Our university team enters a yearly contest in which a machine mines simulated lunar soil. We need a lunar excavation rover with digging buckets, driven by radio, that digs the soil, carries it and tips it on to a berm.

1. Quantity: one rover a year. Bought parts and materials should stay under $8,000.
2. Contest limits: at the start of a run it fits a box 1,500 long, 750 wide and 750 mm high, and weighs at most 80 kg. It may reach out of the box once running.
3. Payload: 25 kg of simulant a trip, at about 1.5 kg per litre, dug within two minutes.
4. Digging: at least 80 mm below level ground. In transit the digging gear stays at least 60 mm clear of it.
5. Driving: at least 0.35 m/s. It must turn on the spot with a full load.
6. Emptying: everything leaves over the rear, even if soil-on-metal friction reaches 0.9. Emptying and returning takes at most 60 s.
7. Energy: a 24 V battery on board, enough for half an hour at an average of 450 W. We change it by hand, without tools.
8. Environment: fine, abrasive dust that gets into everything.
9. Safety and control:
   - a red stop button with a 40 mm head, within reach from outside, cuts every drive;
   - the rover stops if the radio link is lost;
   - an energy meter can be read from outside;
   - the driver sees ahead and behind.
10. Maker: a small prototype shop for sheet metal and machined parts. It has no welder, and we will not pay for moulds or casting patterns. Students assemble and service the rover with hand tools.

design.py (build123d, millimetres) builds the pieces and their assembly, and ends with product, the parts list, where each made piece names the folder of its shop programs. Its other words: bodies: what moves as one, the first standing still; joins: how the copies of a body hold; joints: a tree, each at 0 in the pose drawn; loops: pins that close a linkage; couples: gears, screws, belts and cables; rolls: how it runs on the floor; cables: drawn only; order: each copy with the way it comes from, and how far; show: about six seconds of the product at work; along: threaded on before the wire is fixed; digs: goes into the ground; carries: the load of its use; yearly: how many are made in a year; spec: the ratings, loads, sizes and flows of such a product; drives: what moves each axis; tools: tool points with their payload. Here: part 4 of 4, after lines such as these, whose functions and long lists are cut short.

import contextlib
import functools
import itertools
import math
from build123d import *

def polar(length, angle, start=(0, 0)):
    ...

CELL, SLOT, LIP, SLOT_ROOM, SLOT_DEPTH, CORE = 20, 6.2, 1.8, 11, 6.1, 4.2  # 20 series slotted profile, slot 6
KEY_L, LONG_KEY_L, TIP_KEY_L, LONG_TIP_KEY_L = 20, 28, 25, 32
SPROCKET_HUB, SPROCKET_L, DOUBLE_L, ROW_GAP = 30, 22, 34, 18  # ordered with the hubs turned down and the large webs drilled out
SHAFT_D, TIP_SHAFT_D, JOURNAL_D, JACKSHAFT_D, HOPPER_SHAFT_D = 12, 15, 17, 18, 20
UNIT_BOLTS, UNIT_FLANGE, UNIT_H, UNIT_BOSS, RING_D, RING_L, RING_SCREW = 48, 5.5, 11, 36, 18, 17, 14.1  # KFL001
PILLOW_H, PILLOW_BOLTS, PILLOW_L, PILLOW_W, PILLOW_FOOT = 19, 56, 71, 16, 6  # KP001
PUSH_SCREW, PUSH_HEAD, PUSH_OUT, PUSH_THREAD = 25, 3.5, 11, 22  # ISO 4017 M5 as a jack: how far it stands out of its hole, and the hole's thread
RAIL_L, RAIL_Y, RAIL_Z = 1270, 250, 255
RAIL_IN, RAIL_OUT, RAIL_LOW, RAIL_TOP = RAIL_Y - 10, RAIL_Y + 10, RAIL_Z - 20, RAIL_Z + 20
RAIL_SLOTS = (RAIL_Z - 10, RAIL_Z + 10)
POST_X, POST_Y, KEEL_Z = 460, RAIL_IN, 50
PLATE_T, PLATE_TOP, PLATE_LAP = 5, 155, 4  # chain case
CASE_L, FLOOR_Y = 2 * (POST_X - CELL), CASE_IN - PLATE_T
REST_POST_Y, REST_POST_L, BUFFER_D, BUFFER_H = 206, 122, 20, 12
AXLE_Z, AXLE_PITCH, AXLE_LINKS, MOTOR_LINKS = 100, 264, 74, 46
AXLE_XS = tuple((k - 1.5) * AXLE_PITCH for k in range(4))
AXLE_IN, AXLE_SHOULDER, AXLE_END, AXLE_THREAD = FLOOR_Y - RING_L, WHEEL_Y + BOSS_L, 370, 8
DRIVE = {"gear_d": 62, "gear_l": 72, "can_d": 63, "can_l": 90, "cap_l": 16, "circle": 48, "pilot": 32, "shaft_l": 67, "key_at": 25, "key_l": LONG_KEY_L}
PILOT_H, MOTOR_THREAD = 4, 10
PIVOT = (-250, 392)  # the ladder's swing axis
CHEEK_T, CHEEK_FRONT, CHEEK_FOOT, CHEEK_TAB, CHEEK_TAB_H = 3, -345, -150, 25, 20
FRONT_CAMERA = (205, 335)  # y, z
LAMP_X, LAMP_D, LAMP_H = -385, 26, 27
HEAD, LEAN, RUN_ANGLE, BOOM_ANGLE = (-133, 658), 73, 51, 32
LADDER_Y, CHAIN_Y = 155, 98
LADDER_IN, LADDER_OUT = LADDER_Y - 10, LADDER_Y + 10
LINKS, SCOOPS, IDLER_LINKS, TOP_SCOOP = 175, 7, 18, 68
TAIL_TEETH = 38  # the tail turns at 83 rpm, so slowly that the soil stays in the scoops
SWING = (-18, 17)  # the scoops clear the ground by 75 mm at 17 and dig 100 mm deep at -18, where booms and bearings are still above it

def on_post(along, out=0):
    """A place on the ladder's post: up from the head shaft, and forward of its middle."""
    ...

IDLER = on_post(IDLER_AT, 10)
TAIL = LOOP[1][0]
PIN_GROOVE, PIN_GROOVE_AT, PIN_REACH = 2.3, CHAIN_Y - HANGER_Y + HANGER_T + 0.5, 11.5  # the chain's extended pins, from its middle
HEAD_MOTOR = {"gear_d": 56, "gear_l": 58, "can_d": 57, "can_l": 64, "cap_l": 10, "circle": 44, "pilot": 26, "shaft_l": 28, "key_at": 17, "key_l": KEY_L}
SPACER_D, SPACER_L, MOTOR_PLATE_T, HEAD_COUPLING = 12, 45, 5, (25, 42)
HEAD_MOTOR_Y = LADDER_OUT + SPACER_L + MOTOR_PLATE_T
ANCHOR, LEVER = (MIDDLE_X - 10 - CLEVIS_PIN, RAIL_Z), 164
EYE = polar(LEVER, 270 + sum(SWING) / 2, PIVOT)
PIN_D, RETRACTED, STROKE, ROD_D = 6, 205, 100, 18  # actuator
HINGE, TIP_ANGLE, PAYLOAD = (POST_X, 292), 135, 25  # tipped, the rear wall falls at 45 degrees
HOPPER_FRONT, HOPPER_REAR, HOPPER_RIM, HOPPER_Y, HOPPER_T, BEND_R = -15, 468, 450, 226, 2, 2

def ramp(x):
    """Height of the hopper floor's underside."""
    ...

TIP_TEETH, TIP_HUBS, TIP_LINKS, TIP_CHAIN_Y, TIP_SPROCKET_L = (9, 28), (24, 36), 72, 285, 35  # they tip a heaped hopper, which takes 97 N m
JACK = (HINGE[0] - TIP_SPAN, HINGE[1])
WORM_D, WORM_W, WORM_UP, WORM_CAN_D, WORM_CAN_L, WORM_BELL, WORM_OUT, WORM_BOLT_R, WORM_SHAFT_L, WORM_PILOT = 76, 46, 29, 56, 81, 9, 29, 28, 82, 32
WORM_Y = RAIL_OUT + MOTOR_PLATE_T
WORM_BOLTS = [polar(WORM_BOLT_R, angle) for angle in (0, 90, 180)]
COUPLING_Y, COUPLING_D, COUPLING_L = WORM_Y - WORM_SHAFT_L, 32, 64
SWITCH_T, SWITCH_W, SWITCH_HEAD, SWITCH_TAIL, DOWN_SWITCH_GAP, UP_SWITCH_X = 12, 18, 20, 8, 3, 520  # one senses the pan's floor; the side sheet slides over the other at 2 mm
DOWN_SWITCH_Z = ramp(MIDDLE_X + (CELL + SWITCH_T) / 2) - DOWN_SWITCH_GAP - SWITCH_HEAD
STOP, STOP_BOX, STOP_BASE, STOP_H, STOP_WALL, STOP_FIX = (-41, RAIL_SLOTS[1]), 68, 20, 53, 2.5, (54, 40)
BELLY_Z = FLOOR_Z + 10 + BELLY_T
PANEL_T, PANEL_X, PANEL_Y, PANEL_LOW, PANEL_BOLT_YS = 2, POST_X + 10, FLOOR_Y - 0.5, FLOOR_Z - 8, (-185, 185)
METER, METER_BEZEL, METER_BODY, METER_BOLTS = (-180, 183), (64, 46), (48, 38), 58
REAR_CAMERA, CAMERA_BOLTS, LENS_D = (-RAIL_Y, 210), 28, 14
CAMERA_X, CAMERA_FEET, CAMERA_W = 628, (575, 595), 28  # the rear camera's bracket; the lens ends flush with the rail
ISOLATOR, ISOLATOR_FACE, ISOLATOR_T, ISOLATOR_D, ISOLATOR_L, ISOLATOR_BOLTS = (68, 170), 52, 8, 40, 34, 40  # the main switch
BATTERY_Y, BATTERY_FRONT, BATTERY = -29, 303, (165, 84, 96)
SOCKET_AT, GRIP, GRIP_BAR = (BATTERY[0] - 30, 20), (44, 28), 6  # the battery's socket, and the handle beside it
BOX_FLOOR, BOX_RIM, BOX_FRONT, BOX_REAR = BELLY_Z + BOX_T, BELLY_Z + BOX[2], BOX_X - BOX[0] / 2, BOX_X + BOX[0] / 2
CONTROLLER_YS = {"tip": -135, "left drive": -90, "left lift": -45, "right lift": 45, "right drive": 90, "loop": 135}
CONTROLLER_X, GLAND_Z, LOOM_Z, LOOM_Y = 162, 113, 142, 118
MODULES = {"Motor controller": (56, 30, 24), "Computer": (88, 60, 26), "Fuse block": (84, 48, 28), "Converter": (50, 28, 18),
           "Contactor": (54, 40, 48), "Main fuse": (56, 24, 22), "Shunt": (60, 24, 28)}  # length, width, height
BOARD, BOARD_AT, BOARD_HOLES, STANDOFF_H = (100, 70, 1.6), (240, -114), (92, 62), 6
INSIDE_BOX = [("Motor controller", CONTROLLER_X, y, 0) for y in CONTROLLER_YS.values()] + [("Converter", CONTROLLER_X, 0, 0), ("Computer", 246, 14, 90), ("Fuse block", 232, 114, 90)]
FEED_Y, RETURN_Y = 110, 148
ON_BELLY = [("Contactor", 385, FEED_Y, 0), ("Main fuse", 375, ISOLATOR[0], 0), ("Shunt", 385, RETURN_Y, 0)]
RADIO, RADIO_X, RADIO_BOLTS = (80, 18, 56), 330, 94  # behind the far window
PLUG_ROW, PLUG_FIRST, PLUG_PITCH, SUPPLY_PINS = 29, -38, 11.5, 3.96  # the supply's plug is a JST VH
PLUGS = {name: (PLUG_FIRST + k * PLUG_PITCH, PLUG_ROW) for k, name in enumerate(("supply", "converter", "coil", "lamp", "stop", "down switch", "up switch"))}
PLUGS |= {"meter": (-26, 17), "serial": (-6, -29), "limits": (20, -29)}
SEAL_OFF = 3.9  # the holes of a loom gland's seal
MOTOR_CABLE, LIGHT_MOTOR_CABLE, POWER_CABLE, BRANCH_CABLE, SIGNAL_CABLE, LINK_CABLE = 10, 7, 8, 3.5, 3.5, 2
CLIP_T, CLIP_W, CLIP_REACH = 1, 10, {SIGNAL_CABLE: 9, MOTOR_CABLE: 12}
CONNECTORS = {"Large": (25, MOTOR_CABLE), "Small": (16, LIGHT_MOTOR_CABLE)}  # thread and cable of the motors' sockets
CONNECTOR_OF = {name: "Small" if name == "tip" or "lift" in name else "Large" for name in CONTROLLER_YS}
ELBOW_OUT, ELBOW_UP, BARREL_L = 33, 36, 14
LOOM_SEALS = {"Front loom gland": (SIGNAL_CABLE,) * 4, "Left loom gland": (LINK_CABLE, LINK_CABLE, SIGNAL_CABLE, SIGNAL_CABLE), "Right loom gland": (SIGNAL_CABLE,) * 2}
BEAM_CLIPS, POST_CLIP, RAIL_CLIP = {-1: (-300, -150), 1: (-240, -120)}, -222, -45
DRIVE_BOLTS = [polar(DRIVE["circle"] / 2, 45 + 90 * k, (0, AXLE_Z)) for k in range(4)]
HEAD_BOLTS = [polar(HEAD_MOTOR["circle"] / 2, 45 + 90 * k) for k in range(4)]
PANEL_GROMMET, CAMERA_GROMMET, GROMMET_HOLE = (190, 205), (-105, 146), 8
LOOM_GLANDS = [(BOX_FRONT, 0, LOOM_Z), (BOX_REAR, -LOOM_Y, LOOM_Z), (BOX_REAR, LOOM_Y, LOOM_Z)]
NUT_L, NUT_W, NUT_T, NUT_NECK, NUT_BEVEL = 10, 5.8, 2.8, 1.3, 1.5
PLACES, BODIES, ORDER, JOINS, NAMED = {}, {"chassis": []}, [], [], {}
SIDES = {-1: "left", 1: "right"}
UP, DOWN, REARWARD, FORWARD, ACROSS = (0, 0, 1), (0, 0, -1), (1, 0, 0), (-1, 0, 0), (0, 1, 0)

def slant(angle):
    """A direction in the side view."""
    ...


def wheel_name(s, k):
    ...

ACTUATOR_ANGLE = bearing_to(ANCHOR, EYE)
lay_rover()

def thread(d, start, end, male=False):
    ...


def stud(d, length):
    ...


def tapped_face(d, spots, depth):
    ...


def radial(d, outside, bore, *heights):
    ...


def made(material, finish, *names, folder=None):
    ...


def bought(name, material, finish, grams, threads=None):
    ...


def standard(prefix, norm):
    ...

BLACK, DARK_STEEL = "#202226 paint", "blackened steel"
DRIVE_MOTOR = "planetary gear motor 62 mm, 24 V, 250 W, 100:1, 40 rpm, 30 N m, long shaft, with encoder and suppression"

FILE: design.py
LOOP_MOTOR = "brushless planetary gear motor 56 mm, 24 V, 300 W, 20:1, 175 rpm, 15 N m, with Hall encoder"
TIP_MOTOR = "worm gear motor 24 V, 40 W, 3 rpm, 35 N m, self-locking, with encoder and suppression"
ACTUATOR = "electric linear actuator 24 V, 1500 N, 6 mm/s, stroke 100, eyes 18 wide for 6 mm pins, with potentiometer and end switches"
FLANGE_UNIT, PILLOW_BLOCK = "flange bearing unit KFL001, shaft 12, sealed", "pillow block bearing unit KP001, shaft 12, sealed"
HINGE_BEARING = "ball bearing 6003-2RS, 17 x 35 x 10, sealed"
STOP_STATION, ENERGY_METER = "emergency stop button, 40 mm head, 1 NC, in a box 68 x 68 x 53 with gland", "energy meter 24 V with blue display, for a 75 mV shunt"
CONNECTOR_NAMES = {"Large": "keyed circular connector, IP67, 3 contacts of 35 A and 6 for signals: panel socket M25 x 1.5 and angled plug",
                   "Small": "keyed circular connector, IP67, 2 contacts of 13 A and 4 for signals: panel socket M16 x 1.5 and angled plug"}
RING_THREAD = radial(4, 20, SHAFT_D, RING_SCREW)

PIECES = {
    **made("aluminium 6063-T6", "aluminium", "Rail", "Corner post", "Axle beam", "Chain cover", "Floor member", "Rear cross member", "Middle cross member", "Rest post", "Tower upright", "Ladder post", "Ladder boom", "Ladder tie", "Torque tube"),
    **made("aluminium 6061-T6", "aluminium", "Inner axle plate", "Wheel hub", "Hub cap", "Short roller spacer", "Long roller spacer", "Pivot shaft", "Ladder gusset", "Head motor plate", "Motor spacer", "Tension block",
           "Actuator clevis", "Hopper arm", "Rest wheel", "Chain strut", "Hopper stop", "Shaft cap", "Distance ring", "Tip motor plate", "Belly plate"),
    **made("aluminium 6061-T6", BLACK, "Outer axle plate", "Tower top", "Bearing bracket"),
    **made("aluminium 5052-H32", BLACK, "Slot cover", "Left tower cheek", "Right tower cheek", "Hopper side", "Hopper pan", "Rear panel", "Guard back", "Chain guard", "Camera bracket"),
    **made("aluminium 5052-H32", "aluminium", "Electronics tray", "Electronics lid"),
    **made("aluminium 5052-H32", "#a3262a paint", "Battery door"),
    **made("alloy steel 42CrMo4", "steel", "Axle", "Head shaft", "Idler shaft", "Tail shaft", "Hopper shaft", "Jackshaft"),  # bar as sold, quenched and tempered
    **made("stainless steel 304", "stainless steel", "Left scoop hanger", "Right scoop hanger"),
    **made("acetal (POM)", "black plastic", "Pivot bush"),
    **made("PETG", "#2a2b2d plastic", "Wheel", "Battery cradle"),
    **made("PETG", "#e3d411 plastic", "Yellow scoop", folder="scoop"),
    **made("PETG", "#f0902c plastic", "Orange scoop", folder="scoop"),
    **made("PETG", "#5670a8 plastic", "Blue scoop", folder="scoop"),
    **made("PETG", "#77777a plastic", "Grey scoop", folder="scoop"),
    **made("acrylic", "#615e60 plastic", "Side window"),
    **made("foam", "black foam", "Door pad", "Lid gasket"),
    **made("FR4", "green", "Interface board"),

    "Drive motor gearbox": bought(DRIVE_MOTOR, "steel", "steel", 1050, tapped_face(5, [(x, z - AXLE_Z) for x, z in DRIVE_BOLTS], MOTOR_THREAD)),
    "Drive motor can": bought(DRIVE_MOTOR, "steel", BLACK, 1200),
    "Drive motor shaft": bought(DRIVE_MOTOR, "alloy steel 42CrMo4", "steel", 75),
    "Head motor gearbox": bought(LOOP_MOTOR, "steel", "aluminium", 700, tapped_face(5, HEAD_BOLTS, MOTOR_THREAD)),
    "Head motor can": bought(LOOP_MOTOR, "steel", "dark grey paint", 750),
    "Head motor shaft": bought(LOOP_MOTOR, "alloy steel 42CrMo4", "steel", 41),
    "Tip motor gearbox": bought(TIP_MOTOR, "aluminium", "dark grey paint", 750, tapped_face(5, WORM_BOLTS, MOTOR_THREAD)),
    "Tip motor end bell": bought(TIP_MOTOR, "aluminium", "aluminium", 50),
    "Tip motor can": bought(TIP_MOTOR, "steel", BLACK, 700),
    "Tip motor shaft": bought(TIP_MOTOR, "alloy steel 42CrMo4", "steel", 138),
    "Actuator case": bought(ACTUATOR, "aluminium and zinc", "aluminium", 700),
    "Actuator rod": bought(ACTUATOR, "stainless steel", "chrome", 200),
    "Sprocket": bought("sprocket 06B-1, 18 teeth, hub 30, bore 12, keyway 4", "steel C45", DARK_STEEL, 160, radial(5, SPROCKET_HUB, SHAFT_D, SPROCKET_L / 2)),
    "Double sprocket": bought("sprocket for two simplex chains 06B-1, 18 teeth, bore 12, keyway 4", "steel C45", DARK_STEEL, 275, radial(5, SPROCKET_HUB, SHAFT_D, 0)),
    "Tail sprocket": bought(f"sprocket 06B-1, {TAIL_TEETH} teeth, hub 30, bore 12, keyway 4", "steel C45", DARK_STEEL, 350, radial(5, SPROCKET_HUB, SHAFT_D, SPROCKET_L / 2)),
    "Small tip sprocket": bought("sprocket 08B-1, 9 teeth, bore 15, keyway 5", "steel C45", "steel", 100, radial(5, TIP_HUBS[0], TIP_SHAFT_D, TIP_SPROCKET_L / 2)),
    "Large tip sprocket": bought("sprocket 08B-1, 28 teeth, hub 36, bore 17, keyway 5", "steel C45", "steel", 560, radial(5, TIP_HUBS[1], JOURNAL_D, TIP_SPROCKET_L / 2)),
    "Axle chain": bought(f"roller chain 06B-1, simplex, {AXLE_LINKS} pitches", "steel", DARK_STEEL, 288),
    "Motor chain": bought(f"roller chain 06B-1, simplex, {MOTOR_LINKS} pitches", "steel", DARK_STEEL, 180),
    **{f"{side.title()} scoop chain": bought(f"roller chain 06B-1, simplex, {LINKS} pitches, with one cranked link and {2 * SCOOPS} grooved extended pins", "steel", DARK_STEEL, 690) for side in SIDES.values()},
    "Tip chain": bought(f"roller chain 08B-1, simplex, {TIP_LINKS} pitches", "steel", DARK_STEEL, 630),
    "Head coupling": bought("rigid shaft coupling 12 x 25 x 42, keyway 4", "steel C45", "steel", 120, radial(5, HEAD_COUPLING[0], SHAFT_D, -HEAD_COUPLING[1] / 4, HEAD_COUPLING[1] / 4)),
    "Tip coupling": bought("rigid shaft coupling 15 x 32 x 64, keyway 5, yellow zinc", "steel C45", "brass", 305, radial(5, COUPLING_D, TIP_SHAFT_D, -COUPLING_L / 4, COUPLING_L / 4)),
    "Flange bearing housing": bought(FLANGE_UNIT, "zinc", "zinc", 50),
    "Flange bearing ring": bought(FLANGE_UNIT, "bearing steel 100Cr6", "steel", 20, RING_THREAD),
    "Pillow block housing": bought(PILLOW_BLOCK, "zinc", "zinc", 60),
    "Pillow block ring": bought(PILLOW_BLOCK, "bearing steel 100Cr6", "steel", 20, RING_THREAD),
    "Hinge bearing outer ring": bought(HINGE_BEARING, "bearing steel 100Cr6", "steel", 27),
    "Hinge bearing inner ring": bought(HINGE_BEARING, "bearing steel 100Cr6", "steel", 12),
    "Track roller": bought("track roller NATR 5 PP, 5 x 16 x 12, sealed", "bearing steel 100Cr6", "steel", 14),
    "Rest buffer": bought("rubber buffer 20 x 12, stud M5 x 10", "rubber", "black rubber", 7, stud(5, 10)),
    "Stop box base": bought(STOP_STATION, "abs", "black plastic", 60),
    "Stop box lid": bought(STOP_STATION, "abs", "#f2d60f plastic", 54),
    "Stop button": bought(STOP_STATION, "pa6", "#cf2b2b plastic", 14),
    "Status lamp": bought("LED signal lamp 24 V 1 W, orange, stud M5", "PC", "#d9702e plastic", 16, stud(5, 5)),
    "Limit switch": bought("inductive limit switch 24 V, NPN, normally closed, 4 mm range on aluminium as on steel", "pbt", "dark grey plastic", 20),
    "Camera": bought("USB camera 5 V 1 W, dust-tight", "aluminium", BLACK, 35, tapped_face(3, [(s * CAMERA_BOLTS / 2, 0) for s in SIDES], 8)),
    "Energy meter": bought(ENERGY_METER, "abs", "black plastic", 60),
    "Meter display": bought(ENERGY_METER, "acrylic", "#5566ff plastic", 3),
    "Battery": bought("lithium-ion battery 25.2 V 15 Ah, 7S3P of 45 A cells, 135 A, with protection and thermistor, sealed IP67", "cells in a sealed case", "#23324f plastic", 2000),
    "Main switch": bought("battery isolator switch 48 V 200 A, rotary, panel mount, sealed IP66", "pa6", "black plastic", 130),
    "Shunt": bought("current shunt 150 A 75 mV, on a base with cover", "pbt", "black plastic", 90),
    "Motor controller": bought("motor controller 24 V 40 A, brushed or brushless, CAN, current limit, inputs for encoder, potentiometer and limit switches", "aluminium", "dark grey paint", 75),
    "Computer": bought("fanless single-board computer 5 V 8 W, with CAN port, in its case", "aluminium", BLACK, 150),
    "Fuse block": bought("blade fuse block, 8 ways with negative bus, 32 V 150 A", "pbt", "black plastic", 120),
    "Converter": bought("DC-DC converter 24 V to 5 V, 5 A", "aluminium", "aluminium", 45),
    "Contactor": bought("sealed DC contactor 135 A, coil 24 V 3 W", "pbt", "black plastic", 190),
    "Main fuse": bought("MIDI fuse 125 A and blade fuse 5 A, 32 V, in a sealed holder, IP67", "pa6", "black plastic", 45),
    "Radio": bought("wireless link 2.4 GHz, USB, 5 V 2 W, sealed IP67", "abs", "white plastic", 60),
    "Cable gland": bought("cable gland M16 x 1.5, nylon, IP68", "pa6", "black plastic", 6, stud(16, 8)),
    **{f"{size} motor socket": bought(CONNECTOR_NAMES[size], "pa6", "black plastic", grams, stud(CONNECTORS[size][0], 8)) for size, grams in (("Large", 22), ("Small", 8))},
    **{f"{size} motor plug": bought(CONNECTOR_NAMES[size], "pa6", "black plastic", grams) for size, grams in (("Large", 40), ("Small", 15))},
    **{name: bought(f"cable gland M25 x 1.5, nylon, IP68, slit seal for cables of {', '.join(map(str, seal))}", "pa6", "black plastic", 15, stud(25, 8)) for name, seal in LOOM_SEALS.items()},
    "Vent": bought("membrane vent M16 x 1.5, nylon, IP68", "pa6", "black plastic", 4, stud(16, 8)),
    **{f"{side.title()} corner seal": bought("sealant, neutral cure", "silicone", "grey rubber", 2) for side in SIDES.values()},
    **{f"Gland nut M{d}": bought(f"gland lock nut M{d} x 1.5, nylon", "pa6", "black plastic", grams, [thread(d, (0, 0, 0), (0, 0, 5))]) for d, grams in ((16, 1.3), (25, 2.5))},
    "Small cable clip": bought("cable clip, P form, for 3.5 mm, hole 5.5", "pa6", "black plastic", 0.5),
    "Large cable clip": bought("cable clip, P form, for 10 mm, hole 5.5", "pa6", "black plastic", 0.8),
    "Grommet": bought("rubber grommet 4 x 8, for 2 mm sheet", "rubber", "black rubber", 0.4),
    "Standoff": bought("male-female hexagon standoff M3 x 6 + 6", "brass", "brass", 1.4, [thread(3, (0, 0, 0), (0, 0, -6), True), thread(3, (0, 0, STANDOFF_H), (0, 0, 1))]),
    "Wheel washer": bought("large washer 13 x 37 x 3", "mild steel", "zinc steel", 22),
    "Lid spacer": bought("round spacer M3 x 2, bore 3.2, outside 6, aluminium", "aluminium", "aluminium", 0.1),
    "Push screw": {"bought": f"ISO4017 M5x{PUSH_SCREW}"},
    "Thumb screw": bought("knurled thumb screw M4 x 8, with collar, head 16 x 9.5", "mild steel", DARK_STEEL, 8.4, stud(4, 8)),
    **{f"Flange screw M{d}x{n}": bought(f"flanged button head screw M{d} x {n}, class 10.9, to ISO 7380-2", "bolt steel 23MnB4", "zinc steel", grams, stud(d, n)) for d, n, grams in ((4, 16, 2), (5, 25, 4.6), (5, 30, 5.3), (5, 50, 8), (5, 55, 8.6))},
    "Clevis pin": bought("grooved clevis pin 6 x 31", "steel C45", "zinc steel", 8),
    "E-clip": {"bought": "DIN6799 4"},
    "Small E-clip": {"bought": f"DIN6799 {PIN_GROOVE}"},
    **{f"Key {w}x{n}": bought(f"parallel key DIN6885 A {w} x {w} x {n}", "steel C45", "steel", round(w * w * n * 0.0075, 1)) for w, n in ((4, KEY_L), (4, LONG_KEY_L), (5, TIP_KEY_L), (5, LONG_TIP_KEY_L), (6, TIP_KEY_L))},
    **{f"Slot nut M{d}": bought(f"hammer nut for profile 20, slot 6, M{d}", "mild steel", "zinc steel", 1, [thread(d, (0, 0, NUT_NECK), (0, 0, -NUT_T))]) for d in (4, 5)},
    **standard("Screw", "ISO7380"), **standard("Set screw", "ISO4026"), **standard("Lock nut", "ISO10511"), **standard("Nut", "ISO4032"), **standard("Clinch nut", "CLINCH"),
}


def hinge(name, on, moves, spot, y=0, **more):
    return {"name": name, "type": "hinge", "on": on, "moves": moves, "at": [spot[0], y, spot[1]], "axis": list(ACROSS), **more}


JOINTS = [hinge("ladder swing", "chassis", "ladder", PIVOT, range=list(SWING), holds_by=NAMED[-1, "actuator"]), hinge("hopper tip", "chassis", "hopper", HINGE, range=[0, TIP_ANGLE]), hinge("jackshaft", "chassis", "jackshaft", JACK),
          hinge("scoop loop", "ladder", "head shaft", HEAD), hinge("tail shaft", "ladder", "tail shaft", TAIL), hinge("idler shaft", "ladder", "idler shaft", IDLER)]
COUPLES = [{"follows": "jackshaft", "drive": "hopper tip", "between": [NAMED["jackshaft", "sprocket"], NAMED["hopper", "sprocket"]], "belt": NAMED["tip chain"]}]
COUPLES += [{"follows": body, "drive": "scoop loop", "between": [NAMED[body, s], NAMED["head shaft", s]], "belt": NAMED["scoop chain", s]} for body in ("tail shaft", "idler shaft") for s in SIDES]
LOOPS, EXTENDED = [], math.dist(ANCHOR, EYE) - RETRACTED
for s, side in SIDES.items():
    JOINTS.append(hinge(f"{side} drive", "chassis", f"{side} drive", (0, AXLE_Z), s * FLOOR_Y))
    for k, driver in ((1, f"{side} drive"), (2, f"{side} drive"), (0, wheel_name(s, 1)), (3, wheel_name(s, 2))):
        wheel = wheel_name(s, k)
        JOINTS.append(hinge(wheel, "chassis", wheel, (AXLE_XS[k], AXLE_Z), s * POST_Y))
        COUPLES.append({"follows": wheel, "drive": driver, "between": [NAMED[wheel, "sprocket"], NAMED[driver, "sprocket"]], "belt": NAMED[wheel, "chain"]})
    JOINTS.append(hinge(f"{side} actuator", "chassis", f"{side} actuator", ANCHOR, s * LADDER_Y))
    JOINTS.append({"name": f"{side} rod", "type": "slide", "on": f"{side} actuator", "moves": f"{side} rod", "at": [EYE[0], s * LADDER_Y, EYE[1]], "axis": list(slant(ACTUATOR_ANGLE)), "range": [-EXTENDED, STROKE - EXTENDED]})
    LOOPS.append({"between": [f"{side} rod", "ladder"], "at": [EYE[0], s * LADDER_Y, EYE[1]], "axis": list(ACROSS)})


def cable(d, finish, *corners, first=("chassis", 0)):
    """Straight runs with a bend at each corner. first: the body that carries its first corners, and how many."""
    points = [Vector(corner) for corner in corners]
    ways = [(b - a).normalized() for a, b in zip(points, points[1:])]
    through, radius = [(0, points[0], ways[0])], 3.6 * d
    for k, (before, after) in enumerate(zip(ways, ways[1:]), 1):
        half = math.radians(before.get_angle(after)) / 2
        leg, inward = radius * math.tan(half), (after - before).normalized()
        through += [(k, points[k] - before * leg, before), (k, points[k] + inward * (radius / math.cos(half) - radius), (before + after).normalized()), (k, points[k] + after * leg, after)]
    through.append((len(ways), points[-1], ways[-1]))
    return {"d": d, "finish": f"{finish} rubber", "through": [[first[0] if k < first[1] else "chassis", [round(v, 2) for v in point], [round(v, 4) for v in way]] for k, point, way in through]}


def top_of(name, dx=0, dy=0, y=None):
    """A terminal on top of a module."""
    floor, (_, x, own_y, _) = next((z, module) for z, modules in ((BOX_FLOOR, INSIDE_BOX), (BELLY_Z, ON_BELLY)) for module in modules if module[0] == name)
    return (x + dx, (own_y if y is None else y) + dy, floor + MODULES[name][2])


def end_of(name, e, z):
    """A terminal in the front (-1) or rear (1) end of a module on the belly plate."""
    return (*top_of(name, e * MODULES[name][0] / 2)[:2], z)


def plug(name, pin=0):
    x, y = PLUGS[name]
    return (BOARD_AT[0] - y, BOARD_AT[1] + x + SUPPLY_PINS * pin, BOX_FLOOR + STANDOFF_H + BOARD[2])


def down_to(terminal, z):
    return [(*terminal[:2], z), terminal]


def up_from(terminal, z):
    return down_to(terminal, z)[::-1]


def to_plug(name, z):
    """Comes down from that height in front of the box, into the plug of its controller."""
    return down_to((BOX_FRONT - ELBOW_OUT, CONTROLLER_YS[name], GLAND_Z + ELBOW_UP), z)


def through_gland(k, side, up, outside, inside):
    """From outside, by one of the holes of loom gland k."""
    x, y, z = LOOM_GLANDS[k]
    out = 1 if k else -1
    return [(x + out * reach, y + side * SEAL_OFF, z + up * SEAL_OFF) for reach in (outside, -inside)]


def along_beam(s, start, end):
    return [(x, s * (POST_Y - 10 - CLIP_REACH[SIGNAL_CABLE]), PLATE_TOP + CLIP_T + SIGNAL_CABLE / 2) for x in (start, end)]


def by_post(along, out, y):
    x, z = on_post(along, out)
    return (x, y, z)


# The main switch on the rear panel cuts the battery (25.2 V, 135 A) from everything.
# Motor rail: 125 A fuse, 135 A contactor, 150 A fuse block; 16 mm2 silicone leads; the return passes the meter's shunt. It carries 43 A with all drives rated, 82 A with all at peak.
#   Each controller limits the current to what gives its drive's peak torque or force, so that a jam stalls the motor and breaks nothing.
#   Left and right drive (12 A, limited to 24 A) and scoop loop (14 A, limited to 28 A): each a 30 A fuse, a 35 A plug, and a 10 mm cable of 2.5 mm2 motor cores and screened encoder pairs.
#   Tip (2 A, limited to 3 A): a 5 A fuse. Left and right lift (limited to their rated 1.5 A): one 5 A fuse for both, so that neither runs alone.
#   These three have a 13 A plug, and a 7 mm cable of 1 mm2 motor cores and the encoder's or potentiometer's wires.
#   Each drive has a 40 A controller on two 2.5 mm2 leads.
# Control rail: 25.2 V from the 5 A fuse beside the main fuse to the interface board, which feeds meter and converter.
#   Contactor coil (0.13 A): a switch on the board, in series with the stop button, which so cuts all six drives.
#   Lamp (0.04 A): a switch on the board. Two limit switches, normally closed: the board reads them, and passes them by wire to the tip controller's limit inputs.
#   Each cable of the control and computer rails carries its own return; only the board's supply runs as two single leads.
# Computer rail: 5 V 5 A from the converter. Cameras (0.2 A each) and radio (0.4 A) hang on its USB ports; a serial line goes to the board.
#   One CAN bus runs from the computer through all six controllers, which report position, speed, current and faults, and stop when it falls silent.
#   Both lifts follow one set position, and stop together if their potentiometers differ by 1 mm.
METER_BACK, ISOLATOR_STUDS = PANEL_X + PANEL_T - 22, PANEL_X + PANEL_T - ISOLATOR_L + 5
MINUS, PLUS = [(BATTERY_FRONT + SOCKET_AT[0], BATTERY_Y + SOCKET_AT[1] + 7 * e, BELLY_Z + BATTERY[2] - 4) for e in (-1, 1)]
SWITCHED, UNSWITCHED = [(ISOLATOR_STUDS, ISOLATOR[0], ISOLATOR[1] + e * ISOLATOR_D / 2) for e in (-1, 1)]
FUSE_BLOCK_REAR = top_of("Fuse block")[0] + MODULES["Fuse block"][1] / 2
HEAD_OUTLET_Y = HEAD_MOTOR_Y + HEAD_MOTOR["gear_l"] + HEAD_MOTOR["can_l"] + HEAD_MOTOR["cap_l"] / 2 - 1
DRIVE_OUTLET_Y = FLOOR_Y - DRIVE["gear_l"] - DRIVE["can_l"] - DRIVE["cap_l"] / 2 + 1
CLIPPED, STOP_Y, TIP_OUTLET = CLIP_T + MOTOR_CABLE / 2, -RAIL_OUT - STOP_BASE / 2, (JACK[0] - WORM_D / 2 - WORM_BELL - WORM_CAN_L + 14, JACK[1] + WORM_UP)
LOW, HIGH, OVER_BATTERY, UNDER_CLIP = LOOM_Z - SEAL_OFF, LOOM_Z + SEAL_OFF, 220, RAIL_SLOTS[1] - CLIP_REACH[MOTOR_CABLE]
CABLES = [
    # Battery to main switch, main fuse, contactor and fuse block; the return by the shunt, and the shunt's pair to the meter
    cable(POWER_CABLE, "red", *up_from(PLUS, OVER_BATTERY), *down_to(UNSWITCHED, OVER_BATTERY)),
    cable(POWER_CABLE, "red", SWITCHED, (*SWITCHED[:2], 108), end_of("Main fuse", 1, 108)),
    cable(POWER_CABLE, "red", *up_from(top_of("Main fuse", -20, 2), 172), *down_to(top_of("Contactor", 18, 6), 172)),
    cable(POWER_CABLE, "red", end_of("Contactor", -1, GLAND_Z), (FUSE_BLOCK_REAR, FEED_Y, GLAND_Z)),
    cable(POWER_CABLE, "black", end_of("Shunt", -1, GLAND_Z), (FUSE_BLOCK_REAR, RETURN_Y, GLAND_Z)),
    cable(POWER_CABLE, "black", *up_from(MINUS, OVER_BATTERY + 8), *down_to(top_of("Shunt", 22), OVER_BATTERY + 8)),
    cable(LINK_CABLE, "white", *up_from(top_of("Shunt", 4, 6), 210), (410, -130, 210), *[(x, METER[0] + 12, METER[1] + 8) for x in (410, METER_BACK)]),
    # The board's supply and return; meter, coil, converter, computer and its serial line
    cable(LINK_CABLE, "red", *up_from(top_of("Main fuse", -24, -8), 128), (330, 60, 128), (330, 60, 202), (330, -LOOM_Y - SEAL_OFF, 202), *through_gland(1, -1, -1, 45, 22), *down_to(plug("supply"), LOW)),
    cable(LINK_CABLE, "black", *up_from(top_of("Fuse block", -20, -38), 132), (204, 40, 132), (204, -135, 132), *down_to(plug("supply", 1), 132)),
    cable(LINK_CABLE, "red", *[(x, METER[0], METER[1] - 2) for x in (METER_BACK, 425)], (380, -150, METER[1] - 2), *through_gland(1, -1, 1, 36, 22), *down_to(plug("meter"), HIGH)),
    cable(SIGNAL_CABLE, "grey", *up_from(top_of("Contactor", -14, -12), 205), (345, SEAL_OFF - LOOM_Y, 205), *through_gland(1, 1, -1, 60, 22), *down_to(plug("coil"), LOW)),
    cable(SIGNAL_CABLE, "grey", *up_from(plug("converter"), 137), (190, -110, 137), *down_to(top_of("Converter", 14, -8), 137)),
    cable(SIGNAL_CABLE, "grey", (CONTROLLER_X + MODULES["Converter"][0] / 2, 8, BOX_FLOOR + 12), (top_of("Computer")[0] - MODULES["Computer"][1] / 2, 8, BOX_FLOOR + 12)),
    cable(LINK_CABLE, "blue", *up_from(plug("serial"), 132), (274, -100, 132), *down_to(top_of("Computer", 26, -36), 132)),
    # Radio, rear and front camera
    cable(SIGNAL_CABLE, "blue", *[(RADIO_X + 20, y, PLATE_TOP + 15) for y in (POST_Y - 10 - RADIO[1] / 2, 150)], *through_gland(2, -1, -1, 38, 45), (250, 85, 154), *down_to(top_of("Computer", 6, 20), 154)),
    cable(SIGNAL_CABLE, "blue", *[(x, *REAR_CAMERA) for x in (CAMERA_X - 18, 500)], (500, REAR_CAMERA[0], CAMERA_GROMMET[1]), *[(x, *CAMERA_GROMMET) for x in (500, 340)],
          *through_gland(1, 1, 1, 36, 22), *down_to(top_of("Computer", 18, 34), HIGH)),
    cable(SIGNAL_CABLE, "blue", (CHEEK_FRONT + CHEEK_T + 18, *FRONT_CAMERA), (-300, *FRONT_CAMERA), *along_beam(1, -300, -50), *through_gland(0, 1, -1, 145, 60), (195, 8, 150), *down_to(top_of("Computer", -12, 0), 150)),
    # Lamp, stop button, and the hopper's down and up switch
    cable(SIGNAL_CABLE, "black", *[(LAMP_X, y, RAIL_TOP + 5) for y in (LAMP_D / 2 - RAIL_Y, 10 + CLIP_REACH[SIGNAL_CABLE] - POST_Y)], *along_beam(-1, LAMP_X, -50), *through_gland(0, -1, -1, 145, 20), (140, -60, 151), *down_to(plug("lamp"), 151)),
    cable(SIGNAL_CABLE, "black", (STOP[0], -RAIL_OUT - STOP_H + 12, STOP[1]), (STOP[0], STOP_Y, STOP[1]), (-108, STOP_Y, STOP[1]), (-108, STOP_Y, RAIL_TOP + 18), (-108, -228, RAIL_TOP + 18), (-108, -228, 170), (-44, -210, 170),
          *through_gland(0, -1, 1, 139, 36), *down_to(plug("stop"), 158)),
    cable(SIGNAL_CABLE, "black", *[(52, REST_POST_Y - 10, z) for z in (DOWN_SWITCH_Z - SWITCH_TAIL, 226)], (52, SEAL_OFF, 226), *through_gland(0, 1, 1, 43, 48), *down_to(plug("down switch"), 158)),
    cable(SIGNAL_CABLE, "black", *[(UP_SWITCH_X + 6, RAIL_Y + 5, z) for z in (RAIL_LOW - SWITCH_T, PANEL_GROMMET[1])], (495, RAIL_Y + 5, PANEL_GROMMET[1]), (495, *PANEL_GROMMET), (390, *PANEL_GROMMET), (345, LOOM_Y - 12, 190),
          *through_gland(2, -1, 1, 36, 46), (236, 60, 159), *down_to(plug("up switch"), 159)),
    # The limit switches' signals to the tip controller, and the computer's end of the CAN bus
    cable(LINK_CABLE, "yellow", *up_from(plug("limits"), 127), (232, -161, 127), (196, -161, 127), *down_to(top_of("Motor controller", 20, -8, CONTROLLER_YS["tip"]), 127)),
    cable(LINK_CABLE, "white", *up_from(top_of("Computer", -24, 36), 129), *down_to(top_of("Motor controller", -22, 8, CONTROLLER_YS["loop"]), 129)),
    # Loop motor, with slack for the ladder's swing, and tip motor
    cable(MOTOR_CABLE, "black", by_post(-HEAD_MOTOR["can_d"] / 2 - 3, CELL + PILLOW_H, HEAD_OUTLET_Y), by_post(-190, CELL + PILLOW_H, HEAD_OUTLET_Y),
          *[by_post(POST_CLIP + along, -10 - CLIP_REACH[MOTOR_CABLE], LADDER_OUT + CLIPPED) for along in (48, -15)], (-175, 205, UNDER_CLIP), *[(RAIL_CLIP + x, RAIL_IN - CLIPPED, UNDER_CLIP) for x in (-55, 30)],
          (35, 220, 190), *to_plug("loop", 190), first=("ladder", 4)),
    cable(LIGHT_MOTOR_CABLE, "black", (TIP_OUTLET[0], 3 - WORM_Y, TIP_OUTLET[1]), (TIP_OUTLET[0], -205, TIP_OUTLET[1]), (TIP_OUTLET[0], -205, 180), *to_plug("tip", 180)),
]
for s, side in SIDES.items():  # actuators and drive motors
    x, z = polar(45, ACTUATOR_ANGLE + 90, polar(4, ACTUATOR_ANGLE, ANCHOR))
    CABLES.append(cable(LIGHT_MOTOR_CABLE, "black", (x, s * LADDER_Y, z), (BOX_FRONT - ELBOW_OUT, s * LADDER_Y, z), *to_plug(f"{side} lift", z), first=(f"{side} actuator", 1)))
    CABLES.append(cable(MOTOR_CABLE, "black", *up_from((0, s * DRIVE_OUTLET_Y, AXLE_Z + DRIVE["can_d"] / 2 + 3), 187), *to_plug(f"{side} drive", 187)))
for (name, y), fuse in zip(CONTROLLER_YS.items(), (0, 1, 2, 2, 3, 4)):  # each controller's supply and return, and the tail of its socket
    for colour, way, terminal, z in (("red", (-10, -30), (3, 3), 141), ("black", (11, -33), (-2, -7), 145)):
        CABLES.append(cable(BRANCH_CABLE, colour, *up_from(top_of("Fuse block", way[0] - fuse, way[1] + 8 * fuse), z), *down_to(top_of("Motor controller", *terminal, y), z)))
    CABLES.append(cable(CONNECTORS[CONNECTOR_OF[name]][1], "black", *[(x, y, GLAND_Z) for x in (BOX_FRONT + 8, CONTROLLER_X - MODULES["Motor controller"][0] / 2)]))
for y, next_y in itertools.pairwise(CONTROLLER_YS.values()):  # the CAN bus, from controller to controller
    CABLES.append(cable(LINK_CABLE, "white", *up_from(top_of("Motor controller", -22, 8, y), 127), *down_to(top_of("Motor controller", -22, -8, next_y), 127)))

product = {
    "name": "Lunar excavation rover with bucket ladder",
    "yearly": 1,
    "pieces": PIECES,
    "bodies": BODIES,
    "joins": JOINS,
    "joints": JOINTS,
    "loops": LOOPS,
    "couples": COUPLES,
    "drives": [
        *[{"joint": f"{side} drive", "by": NAMED[f"{side} drive"], "rated": 30, "peak": 60, "speed": 240} for side in SIDES.values()],
        # Both actuators drive the ladder, 2 x 1500 N on a lever of 153 to 164 mm; only the left one is named
        # Ladder and hopper have no brake: the actuators' screws and the worm lock themselves
        {"joint": "ladder swing", "by": NAMED[-1, "actuator"], "rated": 455, "peak": 490, "speed": 2.1, "brake": True},
        {"joint": "scoop loop", "by": NAMED["head shaft"], "rated": 15, "peak": 30, "speed": 1050},
        {"joint": "hopper tip", "by": NAMED["jackshaft"], "rated": 105, "peak": 155, "speed": 5.8, "brake": True},
    ],
    "tools": [{"on": "Hopper pan-1", "at": [290, 0, ramp(290) + HOPPER_T], "payload_kg": PAYLOAD}],
    "carries": [{"on": ["Hopper pan-1"], "newtons": round(9.81 * PAYLOAD)}],
    "rolls": {"along": list(FORWARD), "wheels": [[wheel_name(s, k), NAMED[wheel_name(s, k)]] for s in SIDES for k in range(len(AXLE_XS))], "driven_by": wheel_name(-1, 1)},
    "digs": [NAMED[part, s] for part in ("scoop chain", "tail shaft") for s in SIDES] + [NAMED["scoop", k] for k in range(SCOOPS)],  # chains and tail sprockets follow inside the scoops' cut
    "cables": CABLES,
    "order": ORDER,
    "show": [
        {"move": {"ladder swing": SWING[1], "left drive": -180, "right drive": -180}, "seconds": 1.2},
        {"move": {"ladder swing": SWING[0], "scoop loop": 1080}, "seconds": 2},
        {"move": {"ladder swing": SWING[1], "left drive": 0, "right drive": 0}, "seconds": 1.2},
        {"move": {"hopper tip": TIP_ANGLE}, "seconds": 1.4},
        {"move": {"hopper tip": 0, "ladder swing": 0}, "seconds": 1},
    ],
    "spec": {"size": [RAIL_L, 2 * AXLE_END, 741], "grams": 60500, "volts": 24, "watts": 450, "run_hours": 0.5},
}
